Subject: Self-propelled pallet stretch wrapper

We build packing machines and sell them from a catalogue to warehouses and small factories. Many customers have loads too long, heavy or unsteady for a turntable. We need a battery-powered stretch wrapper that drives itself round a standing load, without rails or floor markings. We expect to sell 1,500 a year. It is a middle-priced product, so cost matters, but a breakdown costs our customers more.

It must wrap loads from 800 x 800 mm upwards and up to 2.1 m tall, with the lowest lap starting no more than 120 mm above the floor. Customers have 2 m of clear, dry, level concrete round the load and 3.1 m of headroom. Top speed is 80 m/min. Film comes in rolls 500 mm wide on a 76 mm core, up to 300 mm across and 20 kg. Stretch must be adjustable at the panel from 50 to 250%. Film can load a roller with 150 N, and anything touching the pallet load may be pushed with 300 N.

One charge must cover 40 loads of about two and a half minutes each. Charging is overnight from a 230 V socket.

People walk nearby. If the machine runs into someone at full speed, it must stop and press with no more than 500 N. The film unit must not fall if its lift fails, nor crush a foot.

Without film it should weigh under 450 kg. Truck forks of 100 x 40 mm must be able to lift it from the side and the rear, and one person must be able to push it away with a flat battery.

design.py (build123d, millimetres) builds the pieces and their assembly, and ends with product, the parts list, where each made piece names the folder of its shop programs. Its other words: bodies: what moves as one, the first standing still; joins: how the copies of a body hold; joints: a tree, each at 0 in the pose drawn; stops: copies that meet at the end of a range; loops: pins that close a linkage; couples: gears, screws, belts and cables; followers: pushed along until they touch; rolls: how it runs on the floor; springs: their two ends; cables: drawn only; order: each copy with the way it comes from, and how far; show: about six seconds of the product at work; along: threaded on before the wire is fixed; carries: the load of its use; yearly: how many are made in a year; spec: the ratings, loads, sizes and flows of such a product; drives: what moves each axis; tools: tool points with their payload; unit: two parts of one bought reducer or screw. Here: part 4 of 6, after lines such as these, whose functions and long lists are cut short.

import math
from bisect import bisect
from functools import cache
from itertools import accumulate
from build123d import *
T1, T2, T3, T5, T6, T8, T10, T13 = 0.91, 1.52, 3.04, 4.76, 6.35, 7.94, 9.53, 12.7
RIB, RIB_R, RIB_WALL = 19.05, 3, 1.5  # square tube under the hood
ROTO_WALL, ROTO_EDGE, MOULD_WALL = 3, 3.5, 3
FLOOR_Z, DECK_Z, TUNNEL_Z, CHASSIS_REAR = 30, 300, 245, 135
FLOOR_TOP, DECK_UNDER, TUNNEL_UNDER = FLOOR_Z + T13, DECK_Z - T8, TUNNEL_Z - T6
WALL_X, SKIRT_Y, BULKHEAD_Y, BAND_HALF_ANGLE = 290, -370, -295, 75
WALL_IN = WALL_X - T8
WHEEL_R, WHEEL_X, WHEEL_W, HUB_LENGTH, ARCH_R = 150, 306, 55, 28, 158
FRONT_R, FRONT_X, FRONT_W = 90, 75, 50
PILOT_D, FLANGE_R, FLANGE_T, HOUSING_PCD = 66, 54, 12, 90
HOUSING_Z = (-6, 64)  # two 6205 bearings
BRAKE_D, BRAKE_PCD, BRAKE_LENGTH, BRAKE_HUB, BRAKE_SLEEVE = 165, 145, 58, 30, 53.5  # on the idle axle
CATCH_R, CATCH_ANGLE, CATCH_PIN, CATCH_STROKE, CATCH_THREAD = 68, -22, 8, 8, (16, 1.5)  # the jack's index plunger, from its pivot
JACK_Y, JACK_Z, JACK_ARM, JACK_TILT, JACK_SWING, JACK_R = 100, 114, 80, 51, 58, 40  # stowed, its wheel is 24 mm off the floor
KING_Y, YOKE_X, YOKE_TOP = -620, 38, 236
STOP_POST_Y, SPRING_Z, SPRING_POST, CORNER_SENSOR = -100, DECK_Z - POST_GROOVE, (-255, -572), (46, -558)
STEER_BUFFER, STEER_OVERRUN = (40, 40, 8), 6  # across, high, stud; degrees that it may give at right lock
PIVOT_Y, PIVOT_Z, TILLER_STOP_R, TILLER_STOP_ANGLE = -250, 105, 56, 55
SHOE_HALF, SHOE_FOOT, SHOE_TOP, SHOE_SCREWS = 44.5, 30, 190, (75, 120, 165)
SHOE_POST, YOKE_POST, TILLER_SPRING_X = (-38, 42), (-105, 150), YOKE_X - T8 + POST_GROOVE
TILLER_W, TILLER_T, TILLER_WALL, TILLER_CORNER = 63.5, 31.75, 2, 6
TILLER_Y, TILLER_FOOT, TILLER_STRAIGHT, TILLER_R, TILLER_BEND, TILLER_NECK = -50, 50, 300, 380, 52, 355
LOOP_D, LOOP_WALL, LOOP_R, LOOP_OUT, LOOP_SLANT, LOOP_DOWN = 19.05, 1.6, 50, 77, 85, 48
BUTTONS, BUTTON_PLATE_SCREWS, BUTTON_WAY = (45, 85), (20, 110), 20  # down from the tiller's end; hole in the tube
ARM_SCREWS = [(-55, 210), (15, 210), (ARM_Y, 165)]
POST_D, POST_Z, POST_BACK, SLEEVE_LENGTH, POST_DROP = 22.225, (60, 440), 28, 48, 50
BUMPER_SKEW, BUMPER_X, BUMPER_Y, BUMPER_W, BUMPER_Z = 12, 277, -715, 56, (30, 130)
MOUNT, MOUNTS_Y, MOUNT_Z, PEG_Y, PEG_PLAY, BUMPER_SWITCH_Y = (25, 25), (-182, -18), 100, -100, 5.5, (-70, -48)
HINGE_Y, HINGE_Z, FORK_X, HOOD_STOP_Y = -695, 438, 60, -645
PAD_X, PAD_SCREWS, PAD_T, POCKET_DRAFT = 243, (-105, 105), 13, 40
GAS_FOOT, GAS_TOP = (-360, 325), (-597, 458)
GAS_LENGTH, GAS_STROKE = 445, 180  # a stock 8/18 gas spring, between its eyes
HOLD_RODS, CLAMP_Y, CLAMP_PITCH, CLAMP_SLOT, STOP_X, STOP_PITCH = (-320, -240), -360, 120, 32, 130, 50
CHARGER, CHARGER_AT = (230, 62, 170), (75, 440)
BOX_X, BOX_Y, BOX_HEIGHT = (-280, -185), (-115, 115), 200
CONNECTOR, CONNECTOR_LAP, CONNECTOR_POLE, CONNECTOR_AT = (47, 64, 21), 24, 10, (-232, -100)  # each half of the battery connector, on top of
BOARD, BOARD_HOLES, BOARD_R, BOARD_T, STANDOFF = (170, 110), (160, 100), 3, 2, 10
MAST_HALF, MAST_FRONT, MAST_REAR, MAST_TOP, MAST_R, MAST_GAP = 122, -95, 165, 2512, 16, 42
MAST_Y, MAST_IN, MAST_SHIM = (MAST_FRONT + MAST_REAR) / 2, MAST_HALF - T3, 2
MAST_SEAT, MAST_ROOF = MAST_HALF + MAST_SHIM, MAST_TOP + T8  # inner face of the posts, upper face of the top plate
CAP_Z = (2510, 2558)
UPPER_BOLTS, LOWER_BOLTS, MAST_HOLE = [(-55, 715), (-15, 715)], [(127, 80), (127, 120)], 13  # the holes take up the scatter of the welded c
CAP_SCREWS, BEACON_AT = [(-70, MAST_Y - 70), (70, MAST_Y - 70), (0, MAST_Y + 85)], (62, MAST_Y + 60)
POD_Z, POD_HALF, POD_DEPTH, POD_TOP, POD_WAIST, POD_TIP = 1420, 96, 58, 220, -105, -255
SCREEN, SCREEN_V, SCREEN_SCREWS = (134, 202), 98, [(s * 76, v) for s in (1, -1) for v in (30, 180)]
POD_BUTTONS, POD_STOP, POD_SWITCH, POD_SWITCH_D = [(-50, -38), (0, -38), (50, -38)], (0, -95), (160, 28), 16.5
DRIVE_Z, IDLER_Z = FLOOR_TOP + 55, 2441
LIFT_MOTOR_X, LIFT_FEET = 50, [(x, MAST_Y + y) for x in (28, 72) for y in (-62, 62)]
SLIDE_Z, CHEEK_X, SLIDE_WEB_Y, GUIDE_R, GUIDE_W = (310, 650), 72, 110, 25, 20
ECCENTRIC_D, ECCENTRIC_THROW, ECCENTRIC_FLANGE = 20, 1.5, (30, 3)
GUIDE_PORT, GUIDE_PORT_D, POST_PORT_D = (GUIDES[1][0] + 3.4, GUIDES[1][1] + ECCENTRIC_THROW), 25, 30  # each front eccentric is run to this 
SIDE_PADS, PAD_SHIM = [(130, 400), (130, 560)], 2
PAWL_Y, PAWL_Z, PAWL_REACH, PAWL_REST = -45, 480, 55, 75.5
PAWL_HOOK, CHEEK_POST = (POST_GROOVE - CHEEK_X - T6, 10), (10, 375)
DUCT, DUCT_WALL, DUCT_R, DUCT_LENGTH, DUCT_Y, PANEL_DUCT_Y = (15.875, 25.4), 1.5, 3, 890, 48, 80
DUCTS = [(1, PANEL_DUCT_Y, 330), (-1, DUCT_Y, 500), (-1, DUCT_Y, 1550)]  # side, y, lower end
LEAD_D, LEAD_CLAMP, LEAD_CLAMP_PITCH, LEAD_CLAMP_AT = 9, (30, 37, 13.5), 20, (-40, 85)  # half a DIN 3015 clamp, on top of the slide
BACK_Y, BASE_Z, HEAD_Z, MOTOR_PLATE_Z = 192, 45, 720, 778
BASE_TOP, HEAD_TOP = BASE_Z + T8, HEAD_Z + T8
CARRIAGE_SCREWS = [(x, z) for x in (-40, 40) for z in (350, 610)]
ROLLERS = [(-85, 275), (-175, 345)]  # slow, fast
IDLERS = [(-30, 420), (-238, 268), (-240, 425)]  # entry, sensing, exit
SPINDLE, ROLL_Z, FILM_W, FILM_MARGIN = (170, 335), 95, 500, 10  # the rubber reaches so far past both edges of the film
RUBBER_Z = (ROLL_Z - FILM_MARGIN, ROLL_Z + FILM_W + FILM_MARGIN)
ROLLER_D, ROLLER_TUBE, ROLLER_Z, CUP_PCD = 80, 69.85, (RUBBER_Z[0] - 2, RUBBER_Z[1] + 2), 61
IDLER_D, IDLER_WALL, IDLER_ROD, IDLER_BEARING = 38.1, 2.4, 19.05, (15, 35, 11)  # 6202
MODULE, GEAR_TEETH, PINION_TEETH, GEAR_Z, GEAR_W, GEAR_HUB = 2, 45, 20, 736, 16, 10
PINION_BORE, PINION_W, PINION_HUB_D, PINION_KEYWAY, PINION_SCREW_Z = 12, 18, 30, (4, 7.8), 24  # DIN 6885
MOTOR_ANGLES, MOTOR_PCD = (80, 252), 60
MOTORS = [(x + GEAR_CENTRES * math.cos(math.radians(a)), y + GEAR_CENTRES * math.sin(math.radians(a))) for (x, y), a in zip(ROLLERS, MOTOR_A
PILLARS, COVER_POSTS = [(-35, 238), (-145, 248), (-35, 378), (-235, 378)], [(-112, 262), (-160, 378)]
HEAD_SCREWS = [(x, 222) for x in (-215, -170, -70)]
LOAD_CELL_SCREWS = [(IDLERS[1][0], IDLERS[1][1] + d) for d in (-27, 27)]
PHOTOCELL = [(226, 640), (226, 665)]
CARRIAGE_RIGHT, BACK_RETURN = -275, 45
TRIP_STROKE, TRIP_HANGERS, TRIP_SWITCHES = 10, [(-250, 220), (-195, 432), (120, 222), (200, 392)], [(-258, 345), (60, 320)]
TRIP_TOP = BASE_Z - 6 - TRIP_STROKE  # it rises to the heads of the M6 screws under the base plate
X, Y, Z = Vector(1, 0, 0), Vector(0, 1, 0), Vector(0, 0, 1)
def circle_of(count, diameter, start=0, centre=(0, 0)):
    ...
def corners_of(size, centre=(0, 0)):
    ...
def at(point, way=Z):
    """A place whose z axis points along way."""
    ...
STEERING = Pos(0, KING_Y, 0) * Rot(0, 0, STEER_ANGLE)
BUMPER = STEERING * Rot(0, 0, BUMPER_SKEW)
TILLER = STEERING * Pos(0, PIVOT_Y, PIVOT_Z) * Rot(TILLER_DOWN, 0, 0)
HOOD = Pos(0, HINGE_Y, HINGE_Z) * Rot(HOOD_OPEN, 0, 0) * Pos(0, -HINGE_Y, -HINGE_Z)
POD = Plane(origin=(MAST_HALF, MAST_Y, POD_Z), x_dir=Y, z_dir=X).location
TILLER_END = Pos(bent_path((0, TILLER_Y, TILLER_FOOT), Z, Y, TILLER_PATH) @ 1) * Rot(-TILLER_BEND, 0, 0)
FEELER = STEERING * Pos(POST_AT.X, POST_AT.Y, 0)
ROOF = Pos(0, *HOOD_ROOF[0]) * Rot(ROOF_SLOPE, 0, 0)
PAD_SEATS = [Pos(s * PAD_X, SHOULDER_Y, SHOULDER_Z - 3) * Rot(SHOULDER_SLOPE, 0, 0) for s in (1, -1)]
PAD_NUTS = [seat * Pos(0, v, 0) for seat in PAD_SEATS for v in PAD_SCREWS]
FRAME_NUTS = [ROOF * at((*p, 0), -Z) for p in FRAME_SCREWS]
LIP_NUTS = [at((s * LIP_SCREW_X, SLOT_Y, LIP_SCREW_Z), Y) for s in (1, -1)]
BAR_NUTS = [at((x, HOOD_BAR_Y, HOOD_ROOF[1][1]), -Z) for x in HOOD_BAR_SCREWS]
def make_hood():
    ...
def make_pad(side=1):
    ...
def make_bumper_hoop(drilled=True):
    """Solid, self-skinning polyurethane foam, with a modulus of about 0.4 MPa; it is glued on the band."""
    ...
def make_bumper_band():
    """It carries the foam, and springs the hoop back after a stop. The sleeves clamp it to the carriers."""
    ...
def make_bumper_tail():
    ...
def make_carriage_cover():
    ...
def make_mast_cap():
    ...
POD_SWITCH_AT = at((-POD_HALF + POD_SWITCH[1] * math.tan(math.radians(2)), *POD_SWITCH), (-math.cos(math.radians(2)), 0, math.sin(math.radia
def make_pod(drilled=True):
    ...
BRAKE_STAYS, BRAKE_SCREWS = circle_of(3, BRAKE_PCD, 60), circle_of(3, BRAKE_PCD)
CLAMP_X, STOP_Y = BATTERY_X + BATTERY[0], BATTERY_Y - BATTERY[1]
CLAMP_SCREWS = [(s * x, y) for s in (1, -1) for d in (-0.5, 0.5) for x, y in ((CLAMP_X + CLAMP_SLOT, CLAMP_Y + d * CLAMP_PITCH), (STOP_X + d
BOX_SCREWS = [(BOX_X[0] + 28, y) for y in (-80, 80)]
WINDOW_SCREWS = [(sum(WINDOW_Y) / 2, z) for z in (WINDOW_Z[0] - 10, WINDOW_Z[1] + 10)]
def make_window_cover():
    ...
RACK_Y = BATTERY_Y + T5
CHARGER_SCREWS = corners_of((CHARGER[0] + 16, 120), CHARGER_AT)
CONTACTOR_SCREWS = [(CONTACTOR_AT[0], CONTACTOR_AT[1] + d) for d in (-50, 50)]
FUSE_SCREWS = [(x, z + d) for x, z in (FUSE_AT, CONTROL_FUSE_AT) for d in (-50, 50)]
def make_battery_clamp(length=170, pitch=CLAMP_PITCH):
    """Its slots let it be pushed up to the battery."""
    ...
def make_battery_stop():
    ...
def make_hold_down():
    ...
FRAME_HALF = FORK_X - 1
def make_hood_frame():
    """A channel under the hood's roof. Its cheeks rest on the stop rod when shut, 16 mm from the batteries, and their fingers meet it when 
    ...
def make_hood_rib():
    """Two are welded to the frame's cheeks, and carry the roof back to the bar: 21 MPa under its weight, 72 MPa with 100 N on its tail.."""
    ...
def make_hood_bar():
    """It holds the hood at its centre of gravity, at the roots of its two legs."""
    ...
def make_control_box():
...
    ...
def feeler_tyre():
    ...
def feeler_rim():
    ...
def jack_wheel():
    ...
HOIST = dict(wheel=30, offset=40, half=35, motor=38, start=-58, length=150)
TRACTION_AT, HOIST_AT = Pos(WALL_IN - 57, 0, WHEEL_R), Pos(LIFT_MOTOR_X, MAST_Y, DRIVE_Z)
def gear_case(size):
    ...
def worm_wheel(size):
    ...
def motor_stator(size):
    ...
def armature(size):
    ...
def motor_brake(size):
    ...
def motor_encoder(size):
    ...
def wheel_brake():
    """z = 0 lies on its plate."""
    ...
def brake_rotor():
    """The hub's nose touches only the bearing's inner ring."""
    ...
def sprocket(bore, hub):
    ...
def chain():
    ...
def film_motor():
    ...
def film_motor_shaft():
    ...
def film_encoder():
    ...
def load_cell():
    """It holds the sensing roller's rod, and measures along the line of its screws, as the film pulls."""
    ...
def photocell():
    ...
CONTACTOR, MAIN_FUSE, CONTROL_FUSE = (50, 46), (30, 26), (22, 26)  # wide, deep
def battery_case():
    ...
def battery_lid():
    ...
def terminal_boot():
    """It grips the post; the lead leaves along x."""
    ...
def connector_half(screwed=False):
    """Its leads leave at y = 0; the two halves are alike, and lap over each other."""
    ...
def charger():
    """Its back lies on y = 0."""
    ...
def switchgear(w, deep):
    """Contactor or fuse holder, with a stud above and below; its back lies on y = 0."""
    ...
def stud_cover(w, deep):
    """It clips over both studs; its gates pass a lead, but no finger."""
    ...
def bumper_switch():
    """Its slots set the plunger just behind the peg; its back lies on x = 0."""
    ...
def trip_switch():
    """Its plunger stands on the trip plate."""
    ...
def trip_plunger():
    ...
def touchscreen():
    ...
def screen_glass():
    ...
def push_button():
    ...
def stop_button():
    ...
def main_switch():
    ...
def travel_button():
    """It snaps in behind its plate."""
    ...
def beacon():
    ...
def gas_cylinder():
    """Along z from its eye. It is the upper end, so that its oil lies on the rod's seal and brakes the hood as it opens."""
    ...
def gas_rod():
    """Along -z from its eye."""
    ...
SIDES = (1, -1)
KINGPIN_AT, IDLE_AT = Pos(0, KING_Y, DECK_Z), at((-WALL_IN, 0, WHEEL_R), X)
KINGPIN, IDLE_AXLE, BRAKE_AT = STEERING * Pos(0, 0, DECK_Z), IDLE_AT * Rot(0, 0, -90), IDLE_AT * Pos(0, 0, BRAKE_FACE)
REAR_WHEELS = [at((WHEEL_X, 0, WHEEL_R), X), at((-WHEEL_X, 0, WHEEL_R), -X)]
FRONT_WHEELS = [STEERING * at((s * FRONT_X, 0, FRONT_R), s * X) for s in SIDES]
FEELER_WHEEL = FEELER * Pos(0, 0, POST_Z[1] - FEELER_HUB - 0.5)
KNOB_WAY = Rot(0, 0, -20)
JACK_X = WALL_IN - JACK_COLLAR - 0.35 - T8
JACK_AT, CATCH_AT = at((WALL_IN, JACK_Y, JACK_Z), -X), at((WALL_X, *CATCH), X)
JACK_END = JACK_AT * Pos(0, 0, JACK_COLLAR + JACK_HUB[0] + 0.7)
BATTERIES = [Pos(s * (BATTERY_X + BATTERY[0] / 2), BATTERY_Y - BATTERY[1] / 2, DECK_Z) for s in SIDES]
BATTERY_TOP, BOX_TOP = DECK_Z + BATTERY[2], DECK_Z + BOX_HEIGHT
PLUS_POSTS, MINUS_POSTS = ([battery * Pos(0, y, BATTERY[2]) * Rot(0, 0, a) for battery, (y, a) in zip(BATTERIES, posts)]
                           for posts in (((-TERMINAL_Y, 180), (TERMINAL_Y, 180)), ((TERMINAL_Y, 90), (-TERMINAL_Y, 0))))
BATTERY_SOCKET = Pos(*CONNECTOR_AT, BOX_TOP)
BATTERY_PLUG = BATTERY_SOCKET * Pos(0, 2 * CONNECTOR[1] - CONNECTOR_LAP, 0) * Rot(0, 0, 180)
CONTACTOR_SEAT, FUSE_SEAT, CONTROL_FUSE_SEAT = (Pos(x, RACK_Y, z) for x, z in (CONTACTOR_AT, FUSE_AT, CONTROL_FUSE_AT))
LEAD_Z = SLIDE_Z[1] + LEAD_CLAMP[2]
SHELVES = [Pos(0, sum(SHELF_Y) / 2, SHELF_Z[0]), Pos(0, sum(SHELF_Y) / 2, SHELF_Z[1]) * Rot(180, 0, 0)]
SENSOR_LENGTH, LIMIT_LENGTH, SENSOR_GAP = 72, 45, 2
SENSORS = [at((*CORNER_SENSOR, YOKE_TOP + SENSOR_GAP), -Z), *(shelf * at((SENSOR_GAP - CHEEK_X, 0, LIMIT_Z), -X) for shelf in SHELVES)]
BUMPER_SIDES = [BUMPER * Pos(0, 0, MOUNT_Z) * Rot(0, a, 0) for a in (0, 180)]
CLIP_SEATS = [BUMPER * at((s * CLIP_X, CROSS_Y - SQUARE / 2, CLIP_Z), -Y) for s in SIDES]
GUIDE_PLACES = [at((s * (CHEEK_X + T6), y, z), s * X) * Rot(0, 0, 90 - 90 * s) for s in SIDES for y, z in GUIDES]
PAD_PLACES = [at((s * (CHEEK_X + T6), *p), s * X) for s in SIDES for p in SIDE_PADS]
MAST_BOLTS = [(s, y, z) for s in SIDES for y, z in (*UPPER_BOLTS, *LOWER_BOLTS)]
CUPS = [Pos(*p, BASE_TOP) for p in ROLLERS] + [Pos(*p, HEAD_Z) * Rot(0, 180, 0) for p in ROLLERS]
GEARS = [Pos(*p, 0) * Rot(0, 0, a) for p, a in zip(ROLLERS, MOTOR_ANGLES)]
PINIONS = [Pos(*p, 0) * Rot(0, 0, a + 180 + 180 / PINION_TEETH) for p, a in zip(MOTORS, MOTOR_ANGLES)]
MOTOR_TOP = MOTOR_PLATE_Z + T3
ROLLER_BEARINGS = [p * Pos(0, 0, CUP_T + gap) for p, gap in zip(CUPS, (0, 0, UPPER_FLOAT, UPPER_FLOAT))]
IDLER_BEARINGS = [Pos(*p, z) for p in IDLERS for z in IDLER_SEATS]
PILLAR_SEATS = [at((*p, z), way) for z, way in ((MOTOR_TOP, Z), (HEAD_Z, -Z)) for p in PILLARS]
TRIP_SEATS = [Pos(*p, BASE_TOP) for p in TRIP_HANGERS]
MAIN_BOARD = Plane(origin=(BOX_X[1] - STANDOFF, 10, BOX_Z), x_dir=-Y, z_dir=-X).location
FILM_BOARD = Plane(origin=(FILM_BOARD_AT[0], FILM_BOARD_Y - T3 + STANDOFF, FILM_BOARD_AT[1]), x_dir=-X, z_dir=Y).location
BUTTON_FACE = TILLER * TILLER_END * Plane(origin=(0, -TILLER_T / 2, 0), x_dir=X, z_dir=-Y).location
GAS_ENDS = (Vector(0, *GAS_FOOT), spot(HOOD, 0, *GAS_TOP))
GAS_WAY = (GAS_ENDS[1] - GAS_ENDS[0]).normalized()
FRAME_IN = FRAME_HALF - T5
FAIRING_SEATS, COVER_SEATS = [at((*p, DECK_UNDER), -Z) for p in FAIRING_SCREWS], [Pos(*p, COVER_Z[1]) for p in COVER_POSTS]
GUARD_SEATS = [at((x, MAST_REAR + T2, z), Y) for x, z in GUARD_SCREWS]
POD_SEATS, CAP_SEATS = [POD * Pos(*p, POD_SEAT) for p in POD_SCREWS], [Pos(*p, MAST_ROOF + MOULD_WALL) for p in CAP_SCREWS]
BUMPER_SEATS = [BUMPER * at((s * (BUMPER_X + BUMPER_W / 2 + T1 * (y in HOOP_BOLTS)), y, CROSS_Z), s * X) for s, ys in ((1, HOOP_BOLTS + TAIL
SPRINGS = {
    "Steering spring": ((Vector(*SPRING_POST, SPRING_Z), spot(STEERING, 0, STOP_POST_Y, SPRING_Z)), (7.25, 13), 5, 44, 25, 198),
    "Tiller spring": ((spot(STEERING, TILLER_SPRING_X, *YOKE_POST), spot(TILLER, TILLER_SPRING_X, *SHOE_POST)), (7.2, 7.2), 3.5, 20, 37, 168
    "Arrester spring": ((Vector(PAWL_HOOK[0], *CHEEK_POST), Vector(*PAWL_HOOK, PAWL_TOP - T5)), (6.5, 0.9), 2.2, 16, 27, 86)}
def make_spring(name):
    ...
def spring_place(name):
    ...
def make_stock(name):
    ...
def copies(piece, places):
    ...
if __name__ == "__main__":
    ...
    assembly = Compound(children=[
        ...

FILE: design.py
        *copies(axle_key(), [IDLE_AXLE * Pos(0, 0, z) for z in AXLE_KEYS]),  # Axle key
        IDLE_AT * Pos(0, 0, BRAKE_SLEEVE) * make_brake_plate(),  # Brake plate-1
        *copies(make_stock("Brake sleeve"), [IDLE_AT * Pos(*p, 0) for p in BRAKE_STAYS]),  # Brake sleeve
        BRAKE_AT * wheel_brake(),  # Wheel brake-1
        IDLE_AXLE * Pos(0, 0, HOUSING_Z[1]) * brake_rotor(),  # Wheel brake rotor-1
        *copies(screw("cap", 8, 70), [BRAKE_AT * Pos(*p, BRAKE_LENGTH) for p in BRAKE_SCREWS] + [IDLE_AT * at((*p, -T8), -Z) for p in BRAKE_STAYS]),  # Thread-locked brake screw
        *copies(rear_tyre(), REAR_WHEELS),  # Rear tyre
        *copies(rear_centre(), REAR_WHEELS),  # Rear wheel centre
        *copies(washer(17, 40, 4), [p * Pos(0, 0, HUB_LENGTH) for p in REAR_WHEELS]),  # Wheel washer
        *copies(nut(16), [p * Pos(0, 0, HUB_LENGTH + 4) for p in REAR_WHEELS]),  # Wheel nut
        Pos(JACK_X, 0, 0) * make_jack_lever(),  # Jack lever-1
        at((JACK_X + T8, JACK_Y, JACK_Z), -X) * make_stock("Jack hub"),  # Jack hub-1
        JACK_AT * make_jack_pivot(),  # Jack pivot-1
        at((WALL_X, JACK_Y, JACK_Z), X) * screw("hex", 10, 70),  # Jack bolt-1
        JACK_END * washer(10.5, 30, 2.5),  # Jack washer-1
        at((JACK_X - 0.25, *JACK_WHEEL), -X) * jack_wheel(),  # Jack wheel-1
        at((JACK_X - 30, *JACK_WHEEL), -X) * shoulder_screw(16, 30),  # Jack wheel pin-1
        at((JACK_X + T8, *JACK_WHEEL), X) * nut(12, "thin"),  # Jack wheel nut-1
        CATCH_AT * catch_body(),  # Jack catch-1
        CATCH_AT * catch_pin(),  # Jack catch pin-1
        CATCH_AT * nut(16, "thin"),  # Jack catch nut-1

        KINGPIN * make_kingpin(),  # Kingpin-1
        STEERING * make_yoke_top(),  # Yoke top-1
        *copies(make_yoke_cheek(), [STEERING * Pos(x, 0, 0) for x in (YOKE_X - T8, -YOKE_X)]),  # Yoke cheek
        STEERING * at((0, 0, FRONT_R), X) * make_front_axle(),  # Front axle-1
        *copies(front_tyre(), FRONT_WHEELS),  # Front tyre
        *copies(front_centre(), FRONT_WHEELS),  # Front wheel centre
        *copies(washer(8.4, 30, 2), [*(p * Pos(0, 0, FRONT_W + 0.5) for p in FRONT_WHEELS), FEELER * Pos(0, 0, POST_Z[1]), Pos(*SPINDLE, SPINDLE_TOP + 0.5)]),  # End washer
        *copies(screw("hex", 8, 16), [*(p * Pos(0, 0, FRONT_W + 2.5) for p in FRONT_WHEELS), FEELER * Pos(0, 0, POST_Z[1] + 2), Pos(*SPINDLE, SPINDLE_TOP + 2.5)]),  # Thread-locked end screw
        STEERING * Pos(0, STOP_POST_Y, YOKE_UNDER) * make_stop_post(),  # Steering stop post-1
        spring_place("Steering spring") * make_spring("Steering spring"),  # Steering spring-1
        SENSORS[0] * stud(12, SENSOR_LENGTH),  # Corner sensor-1
        *copies(stud(12, LIMIT_LENGTH), SENSORS[1:]),  # Limit sensor
        *copies(nut(12, "thin"), [Pos(*CORNER_SENSOR, DECK_Z), *(shelf * at((SHELF_TAB + T6, 0, LIMIT_Z), X) for shelf in SHELVES), *(Pos(*p, BASE_TOP) for p in TRIP_SWITCHES)]),  # Sensor nut
        BUMPER * make_cross_member(),  # Cross member-1
        *copies(cable_clip(), CLIP_SEATS),  # Cable clip
        *copies(screw("button", 4, 6), [p * Pos(0, 0, 1.6) for p in CLIP_SEATS]),  # Thread-locked clip screw
        *copies(make_bumper_plate(), [BUMPER * Pos(x, 0, 0) for x in (CROSS_HALF, -CROSS_HALF - T8)]),  # Bumper plate
        *copies(make_bumper_carrier(), [BUMPER * Pos(x, 0, 0) for x in (CARRIER_X, -CARRIER_X - T6)]),  # Bumper carrier
        *copies(make_bumper_peg(), [side * at((CARRIER_X + T6, PEG_Y, 0), -X) for side in BUMPER_SIDES]),  # Bumper peg
        *copies(rubber_mount(), [side * at((CARRIER_X, y, 0), -X) for side in BUMPER_SIDES for y in MOUNTS_Y]),  # Bumper mount
        *copies(screw("cap", 6, 16), [side * at((CROSS_HALF, y, 0), -X) for side in BUMPER_SIDES for y in MOUNTS_Y]),  # Mount screw
        BUMPER * make_bumper_hoop(),  # Bumper hoop-1
        BUMPER * make_bumper_band(),  # Bumper band-1
        BUMPER * make_bumper_tail(),  # Bumper tail-1
        *copies(make_stock("Bumper sleeve"), [p * Pos(0, 0, -BUMPER_W) for p in BUMPER_SEATS]),  # Bumper sleeve
        *copies(screw("button", 6, 65), [p * Pos(0, 0, 1.6) for p in BUMPER_SEATS]),  # Bumper screw
        *copies(bumper_switch(), [side * Pos(CROSS_HALF, 0, 0) for side in BUMPER_SIDES]),  # Bumper switch
        *copies(screw("cap", 4, 25), [side * at((CROSS_HALF - 16, y, 0), -X) for side in BUMPER_SIDES for y in BUMPER_SWITCH_Y]),  # Bumper switch screw

        *copies(flanged_bush(), [STEERING * at((s * YOKE_X, PIVOT_Y, PIVOT_Z), s * X) for s in SIDES]),  # Tiller bush
        STEERING * at((45, PIVOT_Y, PIVOT_Z), X) * shoulder_screw(16, 90),  # Tiller pivot-1
        STEERING * at((-45, PIVOT_Y, PIVOT_Z), -X) * nut(12),  # Tiller pivot nut-1
        STEERING * at((45, *TILLER_STOP), X) * shoulder_screw(12, 90),  # Tiller stop pin-1
        *copies(nut(10), [STEERING * at((-45, *TILLER_STOP), -X), at((-HANGER[0] / 2, MAST_Y, IDLER_Z), -X), JACK_END * Pos(0, 0, 2.5)]),  # Pin nut
        *copies(make_spring_post(), [STEERING * at((YOKE_X - T8, *YOKE_POST), X), TILLER * at((YOKE_X - T8, *SHOE_POST), X), at((-CHEEK_X - T6, *CHEEK_POST), X), at((*SPRING_POST, DECK_Z), -Z)]),  # Spring post
        spring_place("Tiller spring") * make_spring("Tiller spring"),  # Tiller spring-1
        *copies(make_shoe_cheek(), [TILLER * Pos(x, 0, 0) for x in (SHOE_HALF - T5, -SHOE_HALF)]),  # Shoe cheek
        TILLER * make_shoe_web(),  # Shoe web-1
        TILLER * make_tiller_tube(),  # Tiller tube-1
        *copies(make_stock("Tiller sleeve"), [TILLER * at((0, TILLER_Y - TILLER_T / 2, z), Y) for z in SHOE_SCREWS]),  # Tiller sleeve
        *copies(make_hand_loop(), [TILLER * TILLER_END * Rot(0, 0, a) * Pos(TILLER_W / 2, 0, -LOOP_DOWN) for a in (0, 180)]),  # Hand loop
        TILLER * TILLER_END * tiller_cap(),  # Tiller cap-1
        *copies(screw("button", 8, 50), [TILLER * at((0, SHOE_FRONT, z), -Y) for z in SHOE_SCREWS]),  # Tiller screw
        *copies(nut(8), [TILLER * at((0, TILLER_Y + TILLER_T / 2, z), Y) for z in SHOE_SCREWS]),  # Tiller nut
        BUTTON_FACE * make_button_plate(),  # Button plate-1
        *copies(travel_button(), [BUTTON_FACE * Pos(0, -v, T2) for v in BUTTONS]),  # Travel button
        *copies(screw("button", 3, 6), [BUTTON_FACE * Pos(0, -v, T2) for v in BUTTON_PLATE_SCREWS]),  # Button plate screw

        STEERING * make_feeler_arm(),  # Feeler arm-1
        STEERING * Pos(-YOKE_X - T8, 0, 0) * make_arm_plate(),  # Arm plate-1
        *copies(screw("cap", 8, 16), [STEERING * at((-YOKE_X - T8, *p), -X) for p in ARM_SCREWS]),  # Thread-locked arm screw
        FEELER * KNOB_WAY * Pos(0, 0, SLEEVE_Z) * make_post_sleeve(),  # Post sleeve-1
        FEELER * make_feeler_post(),  # Feeler post-1
        FEELER * at((0, POST_D / 2, POST_SCREW_Z), Y) * screw("cap", 6, 20),  # Post screw-1
        FEELER * KNOB_WAY * at((0, POST_D / 2, KNOB_Z), Y) * star_knob(),  # Feeler knob-1
        FEELER_WHEEL * feeler_tyre(),  # Feeler tyre-1
        FEELER_WHEEL * feeler_rim(),  # Feeler rim-1

        make_mast_shell(1),  # Left mast shell-1
        make_mast_shell(-1),  # Right mast shell-1
        make_front_strip(),  # Mast front strip-1
        make_arrester_ladder(),  # Arrester ladder-1
        *copies(make_cable_duct(), [Pos(s * (MAST_IN - DUCT[0] / 2), y, z) for s, y, z in DUCTS]),  # Cable duct
        make_cable_trough(),  # Cable trough-1
        make_cable_tab(),  # Cable tab-1
        *copies(screw("button", 6, 12), [at((-MAST_HALF, *p), -X) for p in TAB_BOLTS]),  # Thread-locked tab screw
        Pos(MAST_SEAT + T8, 0, 0) * make_window_cover(),  # Window cover-1
        *copies(screw("button", 5, 8), [at((MAST_SEAT + T8 + T2, *p), X) for p in WINDOW_SCREWS]),  # Thread-locked window screw
        *copies(blanking_plug(), [at((s * (MAST_SEAT + T8), *GUIDE_PORT), s * X) for s in SIDES]),  # Blanking plug
        *copies(make_nut_plate(), [Pos(x, (a[0] + b[0]) / 2, (a[1] + b[1]) / 2) * Rot(turn, 0, 0) for x in (MAST_IN - T10, -MAST_IN) for (a, b), turn in ((UPPER_BOLTS, 0), (LOWER_BOLTS, 90))]),  # Nut plate
        *copies(make_top_lug(), [Pos(*p, MAST_TOP) for p in TOP_LUGS]),  # Top lug
        make_mast_top(),  # Mast top plate-1
        *copies(screw("cap", 8, 20), [Pos(*p, MAST_ROOF) for p in TOP_SCREWS]),  # Thread-locked top screw
        make_lifting_eye(),  # Lifting eye-1
        *copies(washer(10.5, 30, MAST_SHIM), [at((s * MAST_HALF, y, z), s * X) for s, y, z in MAST_BOLTS]),  # Mast shim
        *copies(washer(10.5, 30, 2.5), [at((s * (MAST_SEAT + T8), y, z), s * X) for s, y, z in MAST_BOLTS]),  # Mast washer
        *copies(screw("hex", 10, 25), [at((s * (MAST_SEAT + T8 + 2.5), y, z), s * X) for s, y, z in MAST_BOLTS]),  # Mast bolt
        Plane.XZ.offset(-MAST_FRONT - T3).location * make_scale(),  # Height scale-1
        make_mast_cap(),  # Mast cap-1
        *copies(washer(5.3, 11, 1.2), CAP_SEATS),  # Cap lock washer
        *copies(screw("button", 5, 10), [p * Pos(0, 0, 1.2) for p in CAP_SEATS]),  # Mast cap screw
        Pos(*BEACON_AT, CAP_Z[1]) * beacon(),  # Beacon-1
        at((*BEACON_AT, CAP_Z[1] - MOULD_WALL), -Z) * washer(20, 28, 6),  # Beacon nut-1
        POD * make_pod(),  # Panel pod-1
        *copies(screw("cap", 4, 8), [p * Pos(0, 0, 1) for p in POD_SEATS]),  # Pod screw
        POD * Pos(0, SCREEN_V, 0) * touchscreen(),  # Touchscreen-1
        POD * Pos(0, SCREEN_V, 0) * screen_glass(),  # Screen glass-1
        *copies(screw("tapping", 3.9, 13), [POD * at((*p, POD_DEPTH - 16), -Z) for p in SCREEN_SCREWS]),  # Screen screw
        POD * Pos(*POD_BUTTONS[0], POD_DEPTH) * push_button(),  # Start button-1
        POD * Pos(*POD_BUTTONS[1], POD_DEPTH) * push_button(),  # Pause button-1
        POD * Pos(*POD_BUTTONS[2], POD_DEPTH) * push_button(),  # Reset button-1
        POD * Pos(*POD_STOP, POD_DEPTH) * washer(22.4, 60, 1.5),  # Stop legend disc-1
        POD * Pos(*POD_STOP, POD_DEPTH + 1.5) * stop_button(),  # Emergency stop button-1
        *copies(washer(22, 30, 6), [POD * at((*p, POD_DEPTH - MOULD_WALL), -Z) for p in (*POD_BUTTONS, POD_STOP)]),  # Button nut
        POD * POD_SWITCH_AT * main_switch(),  # Main switch-1
        POD * POD_SWITCH_AT * at((0, 0, -MOULD_WALL), -Z) * washer(16, 22, 5),  # Main switch nut-1

        HOIST_AT * gear_case(HOIST),  # Lift gearbox-1
        HOIST_AT * worm_wheel(HOIST),  # Lift output shaft-1
        HOIST_AT * motor_stator(HOIST),  # Lift motor stator-1
        HOIST_AT * armature(HOIST),  # Lift motor rotor-1
        HOIST_AT * motor_brake(HOIST),  # Lift brake-1
        HOIST_AT * motor_encoder(HOIST),  # Lift encoder-1
        *copies(screw("cap", 6, 20), [at((*p, FLOOR_Z), -Z) for p in LIFT_FEET]),  # Lift foot screw
        Pos(0, MAST_Y, DRIVE_Z) * sprocket(18, 26),  # Drive sprocket-1
        at((-17, MAST_Y + 19, DRIVE_Z), Y) * stud(6, 10),  # Sprocket set screw-1
        chain(),  # Lift chain-1
        Pos(0, MAST_Y, IDLER_Z) * sprocket(20.1, 9),  # Idler sprocket-1
        at((T5 - HANGER[0] / 2, MAST_Y, IDLER_Z), X) * round_part([(6, 0), (13, 0), (13, 5), (10, 5), (10, 23.58), (13, 23.58), (13, 28.58), (6, 28.58)]),  # Idler sprocket inner ring-1
        at((HANGER[0] / 2, MAST_Y, IDLER_Z), X) * washer(13, 24, 2.5),  # Idler sprocket washer-1
        at((HANGER[0] / 2 + 2.5, MAST_Y, IDLER_Z), X) * shoulder_screw(12, 40),  # Idler sprocket pin-1
        make_sprocket_guard(),  # Sprocket guard-1
        *copies(washer(4.3, 9, 1), GUARD_SEATS + POD_SEATS),  # Spring lock washer
        *copies(screw("button", 4, 6), [p * Pos(0, 0, 1) for p in GUARD_SEATS]),  # Guard screw
        make_idler_hanger(),  # Idler hanger-1
        *copies(screw("hex", 8, 40), [at((*p, HANGER_Z + HANGER[1] / 2 - T5), -Z) for p in HANGER_SCREWS]),  # Chain tension screw
        *copies(nut(8), [Pos(*p, MAST_ROOF) for p in HANGER_SCREWS]),  # Chain tension nut
        *copies(make_stop_shelf(), SHELVES),  # Stop shelf
        *copies(screw("button", 6, 10), [at((-MAST_HALF, *p), -X) for p in SHELF_BOLTS]),  # Thread-locked shelf screw
        *copies(buffer(), [shelf * Pos(*BUFFER_AT, 0) for shelf in SHELVES]),  # Lift buffer
        *copies(make_slide_cheek(), [Pos(CHEEK_X, 0, 0), Pos(-CHEEK_X - T6, 0, 0)]),  # Slide cheek
        make_slide_web(),  # Slide web-1
        make_slide_tie(),  # Slide tie-1
        make_clamp_shelf(),  # Clamp shelf-1
        *copies(lead_clamp(), [Pos(*LEAD_CLAMP_AT, LEAD_Z) * Rot(a, 0, 0) for a in (0, 180)]),  # Lead clamp
        *copies(screw("cap", 6, 35), [Pos(*p, LEAD_Z + LEAD_CLAMP[2]) for p in LEAD_SCREWS]),  # Thread-locked clamp bolt
        *copies(weld_nut(), [at((s * CHEEK_X, *p), -s * X) for s in SIDES for p in GUIDE_SCREWS[:2]]),  # Weld nut
        *copies(make_slide_blade(), [Pos(BLADE_X, 0, 0), Pos(-BLADE_X - T6, 0, 0)]),  # Slide outrigger
        make_face_plate(),  # Slide face plate-1
        *copies(make_guide_roller(), [p * Pos(0, 0, 0.25) for p in GUIDE_PLACES]),  # Guide roller
        *copies(make_guide_eccentric(), GUIDE_PLACES),  # Guide eccentric
        *copies(screw("button", 10, 40), [p * Pos(0, ECCENTRIC_THROW, ECCENTRIC_TOP) for p in GUIDE_PLACES]),  # Guide screw
        *copies(make_side_pad(), PAD_PLACES),  # Side pad
        *copies(washer(12.3, 22, PAD_SHIM), PAD_PLACES),  # Pad shim
        make_arrester(),  # Fall arrester-1
        at((-PAWL_HALF, *PAWL_BAR), X) * make_arrester_bar(),  # Arrester bar-1
        make_chain_anchor(),  # Chain anchor-1
        *copies(nut(10, "thin"), [*(at((s * CHEEK_X, *p), -s * X) for s in SIDES for p in GUIDE_SCREWS[2:]), *(at((s * (PAWL_HALF - T5), PAWL_Y, PAWL_Z), -s * X) for s in SIDES)]),  # Jam nut
        *copies(shoulder_screw(12, 10), [at((s * (PAWL_HALF + 10), PAWL_Y, PAWL_Z), s * X) for s in SIDES]),  # Arrester pin
        spring_place("Arrester spring") * make_spring("Arrester spring"),  # Arrester spring-1

        make_back_plate(),  # Carriage back plate-1
        make_base_plate(),  # Carriage base plate-1
        make_head_plate(),  # Carriage head plate-1
        *copies(screw("cap", 8, 16), [at((x, BACK_Y + T5, z), Y) for x, z in CARRIAGE_SCREWS]),  # Thread-locked carriage screw

        *copies(screw("cap", 6, 16), [Pos(*p, HEAD_TOP) for p in HEAD_SCREWS]),  # Head plate screw
        *copies(make_bearing_cup(), CUPS),  # Bearing cup
        *copies(screw("cap", 5, 16), [at((*p, z), way) for z, way in ((BASE_Z, -Z), (HEAD_TOP, Z)) for p in CUP_SCREWS]),  # Cup screw
        *copies(washer(27.4, 42, 12), ROLLER_BEARINGS),  # Bearing 6004 outer ring
        *copies(washer(20, 27, 12), ROLLER_BEARINGS),  # Bearing 6004 inner ring
        *copies(make_lower_journal(), GEARS),  # Lower journal
        *copies(make_roller_tube(), [Pos(*p, ROLLER_Z[0]) for p in ROLLERS]),  # Roller tube
        *copies(make_stock("Roller rubber"), [Pos(*p, RUBBER_Z[0]) for p in ROLLERS]),  # Roller rubber
        *copies(make_upper_journal(), GEARS),  # Upper journal
        *copies(parallel_key(), GEARS),  # Gear key
        *copies(make_roller_gear(), [p * Pos(0, 0, GEAR_Z) for p in GEARS]),  # Roller gear
        *copies(washer(6.4, 24, 1.6), [Pos(*p, JOURNAL_END + 0.5) for p in ROLLERS]),  # Gear washer
        *copies(screw("button", 6, 12), [Pos(*p, JOURNAL_END + 2.1) for p in ROLLERS]),  # Thread-locked gear screw
        *copies(make_pinion(), [p * Pos(0, 0, GEAR_Z - 1) for p in PINIONS]),  # Motor pinion
        *copies(stud(5, 8), [p * at((0, 13.99, GEAR_Z - 1 + PINION_SCREW_Z), Y) for p in PINIONS]),  # Pinion set screw
        Pos(*MOTORS[0], MOTOR_TOP) * film_motor(),  # Slow film gearmotor-1
        PINIONS[0] * Pos(0, 0, MOTOR_TOP) * film_motor_shaft(),  # Slow film motor shaft-1
        Pos(*MOTORS[0], MOTOR_TOP) * film_encoder(),  # Slow film encoder-1
        Pos(*MOTORS[1], MOTOR_TOP) * film_motor(),  # Fast film gearmotor-1
        PINIONS[1] * Pos(0, 0, MOTOR_TOP) * film_motor_shaft(),  # Fast film motor shaft-1
        Pos(*MOTORS[1], MOTOR_TOP) * film_encoder(),  # Fast film encoder-1
        *copies(screw("cap", 5, 12), [at((*p, MOTOR_PLATE_Z), -Z) for p in MOTOR_SCREWS]),  # Thread-locked film motor screw
        make_motor_plate(),  # Motor plate-1
        *copies(make_motor_pillar(), [Pos(*p, 0) for p in PILLARS]),  # Motor pillar
        *copies(make_stock("Cover post"), [Pos(*p, MOTOR_TOP) for p in COVER_POSTS]),  # Cover post
        *copies(screw("cap", 6, 20), [at((*p, BASE_Z), -Z) for p in IDLERS] + [Pos(*p, HEAD_TOP) for p in IDLERS[::2]]),  # Rod screw
        *copies(washer(6.4, 17, 3), PILLAR_SEATS),  # Thick washer
        *copies(screw("cap", 6, 16), [p * Pos(0, 0, 3) for p in PILLAR_SEATS] + [at((*p, MOTOR_PLATE_Z), -Z) for p in COVER_POSTS]),  # Thread-locked motor plate screw
        *copies(make_idler_rod(), [Pos(*p, 0) for p in IDLERS]),  # Idler rod
        *copies(make_idler_tube(), [Pos(*p, IDLER_Z_RANGE[0]) for p in IDLERS]),  # Idler tube
        *copies(washer(21.8, *IDLER_BEARING[1:]), IDLER_BEARINGS),  # Bearing 6202 outer ring
        *copies(washer(IDLER_BEARING[0], 21.4, IDLER_BEARING[2]), IDLER_BEARINGS),  # Bearing 6202 inner ring
        Pos(*IDLERS[1], HEAD_TOP) * load_cell(),  # Load cell-1
        *copies(screw("cap", 6, 16), [Pos(*p, HEAD_TOP + 8) for p in LOAD_CELL_SCREWS]),  # Load cell screw
        Pos(*IDLERS[1], HEAD_TOP + 22) * screw("cap", 6, 40),  # Sensing rod screw-1
        photocell(),  # Photocell-1
        *copies(screw("cap", 4, 20), [at((CARRIAGE_RIGHT - 14, *p), -X) for p in PHOTOCELL]),  # Photocell screw
        Pos(*SPINDLE, 0) * make_spindle_pin(),  # Spindle pin-1
        at((*SPINDLE, BASE_Z), -Z) * screw("button", 10, 30),  # Thread-locked spindle screw-1
        make_trip_plate(),  # Trip plate-1
        *copies(make_stock("Trip sleeve"), [Pos(*p, TRIP_TOP) for p in TRIP_HANGERS]),  # Trip sleeve
        *copies(screw("button", 6, 40), [at((*p, TRIP_TOP - T3), -Z) for p in TRIP_HANGERS]),  # Trip plate screw
        *copies(nut(6), [p * Pos(0, 0, 1.6) for p in TRIP_SEATS]),  # Trip plate nut
        *copies(trip_switch(), [Pos(*p, 0) for p in TRIP_SWITCHES]),  # Trip switch
        *copies(trip_plunger(), [Pos(*p, 0) for p in TRIP_SWITCHES]),  # Trip switch plunger
        Pos(*SPINDLE, 0) * make_spindle_foot(),  # Spindle foot-1
        Pos(*SPINDLE, SPINDLE_TUBE[0]) * make_spindle_tube(),  # Spindle tube-1
        Pos(*SPINDLE, 0) * make_spindle_nose(),  # Spindle nose-1
        Pos(*SPINDLE, ROLL_Z) * washer(76, 240, FILM_W),  # Film roll-1
        make_carriage_cover(),  # Carriage cover-1
        *copies(screw("button", 6, 16), [p * Pos(0, 0, 1.6) for p in COVER_SEATS]),  # Cover screw

        *copies(battery_case(), BATTERIES),  # Battery
        *copies(battery_lid(), BATTERIES),  # Battery top
        *copies(terminal_boot(), PLUS_POSTS),  # Plus boot
        *copies(terminal_boot(), MINUS_POSTS),  # Minus boot
        BATTERY_SOCKET * connector_half(screwed=True),  # Battery socket-1
        BATTERY_PLUG * connector_half(),  # Battery plug-1
        *copies(screw("button", 6, 30), [Pos(*p, BOX_TOP + CONNECTOR[2]) for p in CONNECTOR_SCREWS]),  # Connector screw
        *copies(nut(6), [at((*p, BOX_TOP - T2), -Z) for p in CONNECTOR_SCREWS]),  # Connector nut
        *copies(make_battery_clamp(), [Pos(s * CLAMP_X, CLAMP_Y, DECK_Z) * Rot(0, 0, 90 - 90 * s) for s in SIDES]),  # Battery clamp
        *copies(make_battery_stop(), [Pos(s * STOP_X, STOP_Y, DECK_Z) * Rot(0, 0, -90) for s in SIDES]),  # Battery stop
        *copies(screw("cap", 8, 10), [Pos(*p, DECK_Z + T3) for p in CLAMP_SCREWS]),  # Thread-locked clamp screw
        *copies(stud(8, 280), [Pos(0, y, DECK_UNDER + 280) for y in HOLD_RODS]),  # Hold-down rod
        Pos(0, 0, BATTERY_TOP) * make_hold_down(),  # Battery hold-down-1
        *copies(nut(8), [Pos(0, y, BATTERY_TOP + T5) for y in HOLD_RODS]),  # Hold-down nut
        Pos(CHARGER_AT[0], RACK_Y, CHARGER_AT[1]) * charger(),  # Charger-1
        CONTACTOR_SEAT * switchgear(*CONTACTOR),  # Main contactor-1
        CONTACTOR_SEAT * stud_cover(*CONTACTOR),  # Contactor cover-1
        FUSE_SEAT * switchgear(*MAIN_FUSE),  # Main fuse-1
        FUSE_SEAT * stud_cover(*MAIN_FUSE),  # Main fuse cover-1
        CONTROL_FUSE_SEAT * switchgear(*CONTROL_FUSE),  # Control fuse-1
        CONTROL_FUSE_SEAT * stud_cover(*CONTROL_FUSE),  # Control fuse cover-1
        *copies(screw("button", 5, 6), [at((x, RACK_Y + 2, z), Y) for x, z in (*CHARGER_SCREWS, *CONTACTOR_SCREWS, *FUSE_SCREWS)]),  # Thread-locked electrics screw
        make_control_box(),  # Control box-1
        *copies(screw("button", 6, 8), [Pos(*p, DECK_Z + T2) for p in BOX_SCREWS]),  # Thread-locked box screw
        *copies(grommet(), [at((x, BOX_Y[0], z), Y) for x, z in BOX_GROMMETS]),  # Grommet
        *copies(make_stock("Lid post"), [at((BOX_X[0], *p), X) for p in LID_POSTS]),  # Lid post
        *copies(screw("button", 6, 12), [at((x, *p), way) for x, way in ((BOX_X[1], X), (BOX_X[0] - T2, -X)) for p in LID_POSTS]),  # Thread-locked lid screw
        make_box_lid(),  # Control box lid-1
        *copies(washer(3, 4.2, STANDOFF), [board * Pos(*p, -STANDOFF) for board in (MAIN_BOARD, FILM_BOARD) for p in corners_of(BOARD_HOLES)]),  # Board standoff
        MAIN_BOARD * make_board(fused=True),  # Main board-1
        FILM_BOARD * make_board(),  # Film board-1
        *copies(screw("button", 3, 6), [board * Pos(*p, BOARD_T) for board in (MAIN_BOARD, FILM_BOARD) for p in corners_of(BOARD_HOLES)]),  # Board screw

        HOOD * make_hood(),  # Hood-1
        HOOD * PAD_SEATS[0] * make_pad(1),  # Left hood pad-1
        HOOD * PAD_SEATS[1] * make_pad(-1),  # Right hood pad-1
        *copies(make_stock("Pad sleeve"), [HOOD * p for p in PAD_NUTS]),  # Pad sleeve
        *copies(washer(6.4, 12, 1.6), [HOOD * p * Pos(0, 0, PAD_T) for p in PAD_NUTS]),  # Pad washer
        *copies(screw("button", 6, 30), [HOOD * p * Pos(0, 0, PAD_T + 1.6) for p in PAD_NUTS]),  # Pad screw
        *copies(screw("button", 6, 12), [HOOD * p for p in LIP_NUTS]),  # Lip screw
        HOOD * ROOF * make_hood_frame(),  # Hood frame-1
        *copies(screw("cap", 6, 20), [HOOD * p * Pos(0, 0, T5) for p in FRAME_NUTS]),  # Hood frame screw
        *copies(make_hood_rib(), [HOOD * Pos(s * (FRAME_HALF + RIB / 2), 0, 0) for s in SIDES]),  # Hood rib
        HOOD * make_hood_bar(),  # Hood bar-1
        *copies(screw("cap", 6, 16), [HOOD * p * Pos(0, 0, RIB_WALL) for p in BAR_NUTS]),  # Hood bar screw
        *copies(make_stock("Hood rod"), [at((-FORK_X, y, HINGE_Z), X) for y in (HINGE_Y, HOOD_STOP_Y)]),  # Hood rod
        *copies(screw("cap", 6, 16), [at((s * (FORK_X + T6), y, HINGE_Z), s * X) for s in SIDES for y in (HINGE_Y, HOOD_STOP_Y)]
                + [HOOD * at((s * FRAME_HALF, *GAS_TOP), s * X) for s in SIDES]),  # Thread-locked hood screw
        HOOD * at((-FRAME_IN, *GAS_TOP), X) * make_stock("Gas spring rod"),  # Gas spring rod-1
        *copies(make_stock("Rod sleeve"), [HOOD * at((s * 5.15, *GAS_TOP), s * X) for s in SIDES]),  # Rod sleeve
        at(GAS_ENDS[1], -GAS_WAY) * gas_cylinder(),  # Gas spring cylinder-1
        at(GAS_ENDS[0], -GAS_WAY) * gas_rod(),  # Gas spring piston-1
        at((-5, *GAS_FOOT), -X) * shoulder_screw(8, 10),  # Gas spring pin-1
    ])


# The product

def some(name, *numbers):
    return [f"{name}-{k}" for k in numbers]


def each(name, count=1):
    return some(name, *range(1, count + 1))


def one(*names):
    return [f"{name}-1" for name in names]


def xyz(v):
    return [round(c, 4) for c in v]


def made(material, finish, *names, **more):
    return {name: {"folder": name.lower().replace(" ", "_").replace("-", "_"), "material": material, "finish": finish, **more} for name in names}


def thread(male, d, start, end, pitch=None):
    return {"male": male, "d": d, "pitch": pitch or {5: 0.8, 6: 1, 8: 1.25, 10: 1.5, 12: 1.75, 16: 2, 20: 2.5}[d], "from": xyz(start), "to": xyz(end)}


def bought(what, finish, grams, material="steel", *threads):
    return {"bought": what, "finish": finish, "material": material, "grams": grams, **({"threads": list(threads)} if threads else {})}


def shoulder(d, length):
    size, long = SHOULDERS[d][:2]
    grams = round((d * d * length + size * size * long + 2.2 * d * d * SHOULDERS[d][3]) * 0.0061)
    return bought(f"shoulder screw ISO 7379 {d} x {length} M{size}", "blackened steel", grams, "alloy steel 42CrMo4", thread(True, size, (0, 0, -length), (0, 0, -length - long)))


def standard(what, *names, finish="zinc steel"):
    return {name: {"bought": what, "finish": finish} for name in names}


BLUE, BLUE_PLASTIC, GREY_PLASTIC, BLACK_PLASTIC = "#1d2c62 paint", "#1d2c62 plastic", "#a4a6a8 plastic", "#1e1e20 plastic"
S235, TURNING_STEEL, ALUMINIUM, ACETAL = "mild steel S235", "free-cutting steel 11SMnPb30", "aluminium 6061-T6", "acetal (POM)"
TRACTION_UNIT = "worm gearbox 30:1 with 24 V 400 W permanent-magnet motor, 4 Nm spring brake and encoder"
HOIST_UNIT = "worm gearbox 80:1 with 24 V 250 W permanent-magnet motor, 1 Nm spring brake and encoder"
FILM_UNITS = {speed: f"planetary gearbox {ratio}:1 with 24 V 250 W permanent-magnet motor and encoder" for speed, ratio in (("Slow", 6), ("Fast", 4))}
TRIP_UNIT = "safety plunger switch M12 x 1, opens at 1.5 mm of 11, 5 N, 24 V 2 A, normally closed"
REAR_WHEEL, FRONT_WHEEL = "solid rubber wheel 300 x 55, 25 mm keyed bore", "solid rubber wheel 180 x 50, 20 mm roller bearing"
FEELER_UNIT, BATTERY_UNIT = "pneumatic wheel 4.00-8, 17 mm roller bearing, 2 bar", "lead-acid traction battery 12 V 110 Ah"
SCREEN_UNIT, IDLER_UNIT = "7 inch colour touchscreen 24 V 6 W, RS-485", "idler sprocket 08B-1 13 teeth with ball bearing"
GAS_SPRING = f"gas spring 8/18, stroke {GAS_STROKE}, 200 N, {GAS_LENGTH} between its eyes, oil-damped over the last 40 mm out"
BRAKE_UNIT = "spring-applied brake 80 Nm in 40 ms, 25 mm keyed hub, 24 V 50 W to lift and 12 W to hold, latching hand release with a normally closed contact"
CATCH_UNIT, LINK_UNIT = "index plunger M16 x 1.5, 8 mm pin, sprung", "circular connector M23, 4 contacts 30 A and 4 contacts 8 A, panel socket and cable plug with strain relief"
BUTTON_THREAD = thread(True, 22, (0, 0, 0), (0, 0, -16), 1.5)

PIECES = {
    **made(S235, BLUE, "Floor plate", "Wheel wall", "Left skirt", "Right skirt", "Bulkhead", "Tunnel floor", "Buffer lug", "Tunnel divider", "Tunnel front", "Tunnel back", "Nose band", "Deck", "Mast post", "Foot lug",
           "Electrics wall", "Centre channel", "Gas spring lug", "Hood fork", "Jack lever", "Jack hub", "Spring post", "Steering stop post", "Yoke top", "Yoke cheek", "Front axle", "Cross member", "Bumper plate", "Shoe cheek", "Shoe web", "Tiller tube", "Tiller sleeve", "Hand loop",
           "Feeler arm", "Arm plate", "Post sleeve", "Left mast shell", "Right mast shell", "Mast front strip", "Nut plate", "Top lug", "Cable duct", "Cable trough", "Slide cheek", "Slide web",
           "Slide tie", "Slide outrigger", "Slide face plate", "Carriage back plate", "Carriage base plate", "Carriage head plate", "Hood frame", "Hood rib", "Hood bar",
           "Arrester ladder", "Sprocket guard", "Window cover", "Clamp shelf", "Fall arrester", "Chain anchor"),
    **made(S235, "#1e1e20 paint", "Bumper carrier", "Bumper peg"),
    **made(S235, "zinc steel", "Idler hanger", "Stop shelf", "Motor plate", "Battery clamp", "Battery stop", "Battery hold-down", "Bearing spacer", "Rod sleeve", "Pad sleeve", "Bumper sleeve",
           "Trip sleeve", "Mast top plate", "Lifting eye", "Cable tab", "Brake plate", "Brake sleeve"),
    **made(TURNING_STEEL, "steel", "Lower journal", "Upper journal"),
    **made("galvanised steel DX51D", "zinc steel", "Control box", "Control box lid"),
    **made("stainless steel 304", "stainless steel", "Button plate"),
    **made("steel C45", "zinc steel", "Idle axle", "Bearing housing"),
    **made("structural steel S355", BLUE, "Kingpin", "Arrester bar"),
    **made("steel C45", "blackened steel", "Motor pinion", "Roller gear"),
    **made(TURNING_STEEL, "zinc steel", "Jack pivot", "Feeler post", "Spindle pin", "Hood rod", "Gas spring rod", "Lid post", "Motor pillar", "Cover post", "Guide eccentric"),
    **made(ALUMINIUM, "aluminium", "Bearing cup", "Roller tube", "Idler rod", "Idler tube", "Spindle tube"),
    **made("aluminium 5052-H32", "aluminium", "Height scale"),
    **made("aluminium 5052-H32", BLUE, "Trip plate"),
    **made(ACETAL, "white plastic", "Guide roller", "Side pad"),
    **made(ACETAL, BLACK_PLASTIC, "Spindle foot", "Spindle nose"),
    **made("HDPE", GREY_PLASTIC, "Hood"),
    **made("HDPE", BLUE_PLASTIC, "Fairing"),
    **made("LDPE", BLACK_PLASTIC, "Bumper tail"),
    **made("foam", "#1e1e20 rubber", "Bumper hoop"),
    **made("spring steel", "#1e1e20 paint", "Bumper band"),
    **made("ABS", BLUE_PLASTIC, "Carriage cover", "Mast cap"),
    **made("ABS", GREY_PLASTIC, "Panel pod"),
    **made("ABS", "#343a4a plastic", "Left hood pad", "Right hood pad"),
    **made("spring steel", "zinc steel", *SPRINGS),
    **made("FR4", "green plastic", "Main board", "Film board"),

    "Traction gearbox": bought(TRACTION_UNIT, "aluminium", 2600, "aluminium", *(thread(False, 8, (57, *p), (42, *p)) for p in circle_of(4, HOUSING_PCD, 45))),
    "Traction output shaft": bought(TRACTION_UNIT, "steel", 1500, "steel", thread(True, 16, (WHEEL_X - WALL_IN + 56 + HUB_LENGTH, 0, 0), (WHEEL_X - WALL_IN + 110, 0, 0))),
    "Traction motor stator": bought(TRACTION_UNIT, "black paint", 3400),
    "Traction motor rotor": bought(TRACTION_UNIT, "copper", 2200),
    "Traction brake": bought(TRACTION_UNIT, "zinc steel", 1000),
    "Traction encoder": bought(TRACTION_UNIT, BLACK_PLASTIC, 60, "PA6"),
    "Wheel brake": bought(BRAKE_UNIT, "zinc steel", 5900),
    "Wheel brake rotor": bought(BRAKE_UNIT, "steel", 700),
    "Jack catch": bought(CATCH_UNIT, "blackened steel", 45, "steel", thread(True, CATCH_THREAD[0], (0, 0, 9), (0, 0, CATCH_NOSE), CATCH_THREAD[1])),
    "Jack catch pin": bought(CATCH_UNIT, BLACK_PLASTIC, 25),
    "Lift gearbox": bought(HOIST_UNIT, "aluminium", 1500, "aluminium", *(thread(False, 6, (x - LIFT_MOTOR_X, y - MAST_Y, FLOOR_TOP - DRIVE_Z), (x - LIFT_MOTOR_X, y - MAST_Y, FLOOR_TOP - DRIVE_Z + 8)) for x, y in LIFT_FEET)),
    "Lift output shaft": bought(HOIST_UNIT, "steel", 900),
    "Lift motor stator": bought(HOIST_UNIT, "black paint", 2000),
    "Lift motor rotor": bought(HOIST_UNIT, "copper", 1300),
    "Lift brake": bought(HOIST_UNIT, "zinc steel", 500),
    "Lift encoder": bought(HOIST_UNIT, BLACK_PLASTIC, 60, "PA6"),
    **{f"{speed} film gearmotor": bought(unit, "black paint", 3900, "steel", *(thread(False, 5, (*p, 0), (*p, 12)) for p in circle_of(4, MOTOR_PCD, 45))) for speed, unit in FILM_UNITS.items()},
    **{f"{speed} film motor shaft": bought(unit, "steel", 100) for speed, unit in FILM_UNITS.items()},
    **{f"{speed} film encoder": bought(unit, BLACK_PLASTIC, 60, "PA6") for speed, unit in FILM_UNITS.items()},
    "Rear tyre": bought(REAR_WHEEL, "black rubber", 1000, "rubber"),
    "Rear wheel centre": bought(REAR_WHEEL, "#232326 paint", 4200, "aluminium"),
    "Front tyre": bought(FRONT_WHEEL, "black rubber", 580, "rubber"),
    "Front wheel centre": bought(FRONT_WHEEL, "grey paint", 700, "aluminium"),
    "Feeler tyre": bought(FEELER_UNIT, "#2c2a28 rubber", 1500, "rubber"),
    "Feeler rim": bought(FEELER_UNIT, BLACK_PLASTIC, 700, "PP"),
    "Jack wheel": bought("polyamide wheel 80 x 30, 16 mm plain bore, 200 kg", "white plastic", 150, "PA6"),
    "Drive sprocket": bought("sprocket 08B-1 13 teeth, 18 mm keyed bore", "blackened steel", 330, "steel C45", thread(False, 6, (-17, 9, 0), (-17, 20.5, 0))),
    "Idler sprocket": bought(IDLER_UNIT, "blackened steel", 190, "steel C45"),
    "Idler sprocket inner ring": bought(IDLER_UNIT, "steel", 60),
    "Lift chain": bought("roller chain ISO 606 08B-1, 12.7 mm pitch, 375 links", "blackened steel", 3400),
    "Roller rubber": bought("polyurethane roller sleeve 80 x 70 x 520, 70 Shore A, ground", "#30303a rubber", 730, "rubber"),
    "Gear key": bought("parallel key DIN 6885 A 5 x 5 x 20", "steel", 4, "steel C45"),
    "Axle key": bought("parallel key DIN 6885 A 8 x 7 x 22", "steel", 9, "steel C45"),
    "Weld nut": bought("weld nut DIN 929 M10", BLUE, 10, "steel", thread(False, 10, (0, 0, 0), (0, 0, WELD_NUT[1]))),
    "Tiller bush": bought("flanged plain bush 16 x 18 x 9", "bronze", 5, "phosphor bronze"),
    "Tiller cap": bought("ribbed tube plug 2.5 x 1.25 inch", BLACK_PLASTIC, 14, "LDPE"),
    "Feeler knob": bought("star knob DIN 6336 40 mm, M8 x 16 stud", BLACK_PLASTIC, 35, "PA6", thread(True, 8, (0, 0, 16), (0, 0, 0))),
    "Lift buffer": bought("rubber buffer 25 x 20, M6 stud", "black rubber", 20, "rubber", thread(True, 6, (0, 0, 0), (0, 0, -10))),
    "Steering buffer": bought("rubber buffer 40 x 40, 57 Shore A, M8 x 10 stud", "black rubber", 75, "rubber", thread(True, STEER_BUFFER[2], (0, 0, 0), (0, 0, -10))),
    "Grommet": bought("membrane grommet for a 32 mm hole", "black rubber", 4, "rubber EPDM"),
    "Gas spring cylinder": bought(GAS_SPRING, "black paint", 190),
    "Gas spring piston": bought(GAS_SPRING, "chrome", 100),
    "Battery": bought(BATTERY_UNIT, "#d9d6c8 plastic", 35000, "PP"),
    "Battery top": bought(BATTERY_UNIT, BLACK_PLASTIC, 2000, "PP"),
    "Charger": bought("high-frequency charger 85-264 V AC to 24 V 12 A, earthed and fused, with travel interlock", "aluminium", 1900, "aluminium"),
    **{name: bought(what, BLACK_PLASTIC, grams, "PA6") for what, parts in (
        ("DC contactor 24 V 100 A, coil 8 W, with terminal cover", {"Main contactor": 400, "Contactor cover": 10}),
        ("bolt-down fuse 80 A 32 V in its holder, with cover", {"Main fuse": 110, "Main fuse cover": 7}),
        ("blade fuse 3 A 32 V in its holder, with cover", {"Control fuse": 50, "Control fuse cover": 5})) for name, grams in parts.items()},
    **dict.fromkeys(("Battery socket", "Battery plug"), bought("pull-apart battery connector, 2 poles, 120 A, finger-proof", "#c8201c plastic", 90, "PC")),
    **{name: bought("battery terminal boot", finish, 8, "rubber EPDM") for name, finish in (("Plus boot", "red rubber"), ("Minus boot", "black rubber"))},
    "Touchscreen": bought(SCREEN_UNIT, "#5a5e66 plastic", 620, "PC-ABS"),
    "Screen glass": bought(SCREEN_UNIT, "#10141c plastic", 35, "glass"),
    "Start button": bought("push button 22 mm, 24 V, normally open", "#2a9a4a plastic", 45, "PA6", BUTTON_THREAD),
    "Pause button": bought("push button 22 mm, 24 V, normally open", "white plastic", 45, "PA6", BUTTON_THREAD),
    "Reset button": bought("push button 22 mm, 24 V, normally open", "#2a62c8 plastic", 45, "PA6", BUTTON_THREAD),
    "Emergency stop button": bought("emergency stop button 22 mm, 24 V 6 A, normally closed", "#c8201c plastic", 70, "PA6", BUTTON_THREAD),
    "Stop legend disc": bought("legend disc 60 mm for a stop button", "#f0c814 plastic", 4, "ABS"),
    "Button nut": bought("fixing nut M22 x 1.5", BLACK_PLASTIC, 2, "PA6", thread(False, 22, (0, 0, 0), (0, 0, 6), 1.5)),
    "Main switch": bought("rotary main switch 16 mm, 24 V 6 A", BLACK_PLASTIC, 25, "PA6", thread(True, 16, (0, 0, 0), (0, 0, -12), 1)),
    "Main switch nut": bought("fixing nut M16 x 1", BLACK_PLASTIC, 1, "PA6", thread(False, 16, (0, 0, 0), (0, 0, 5), 1)),
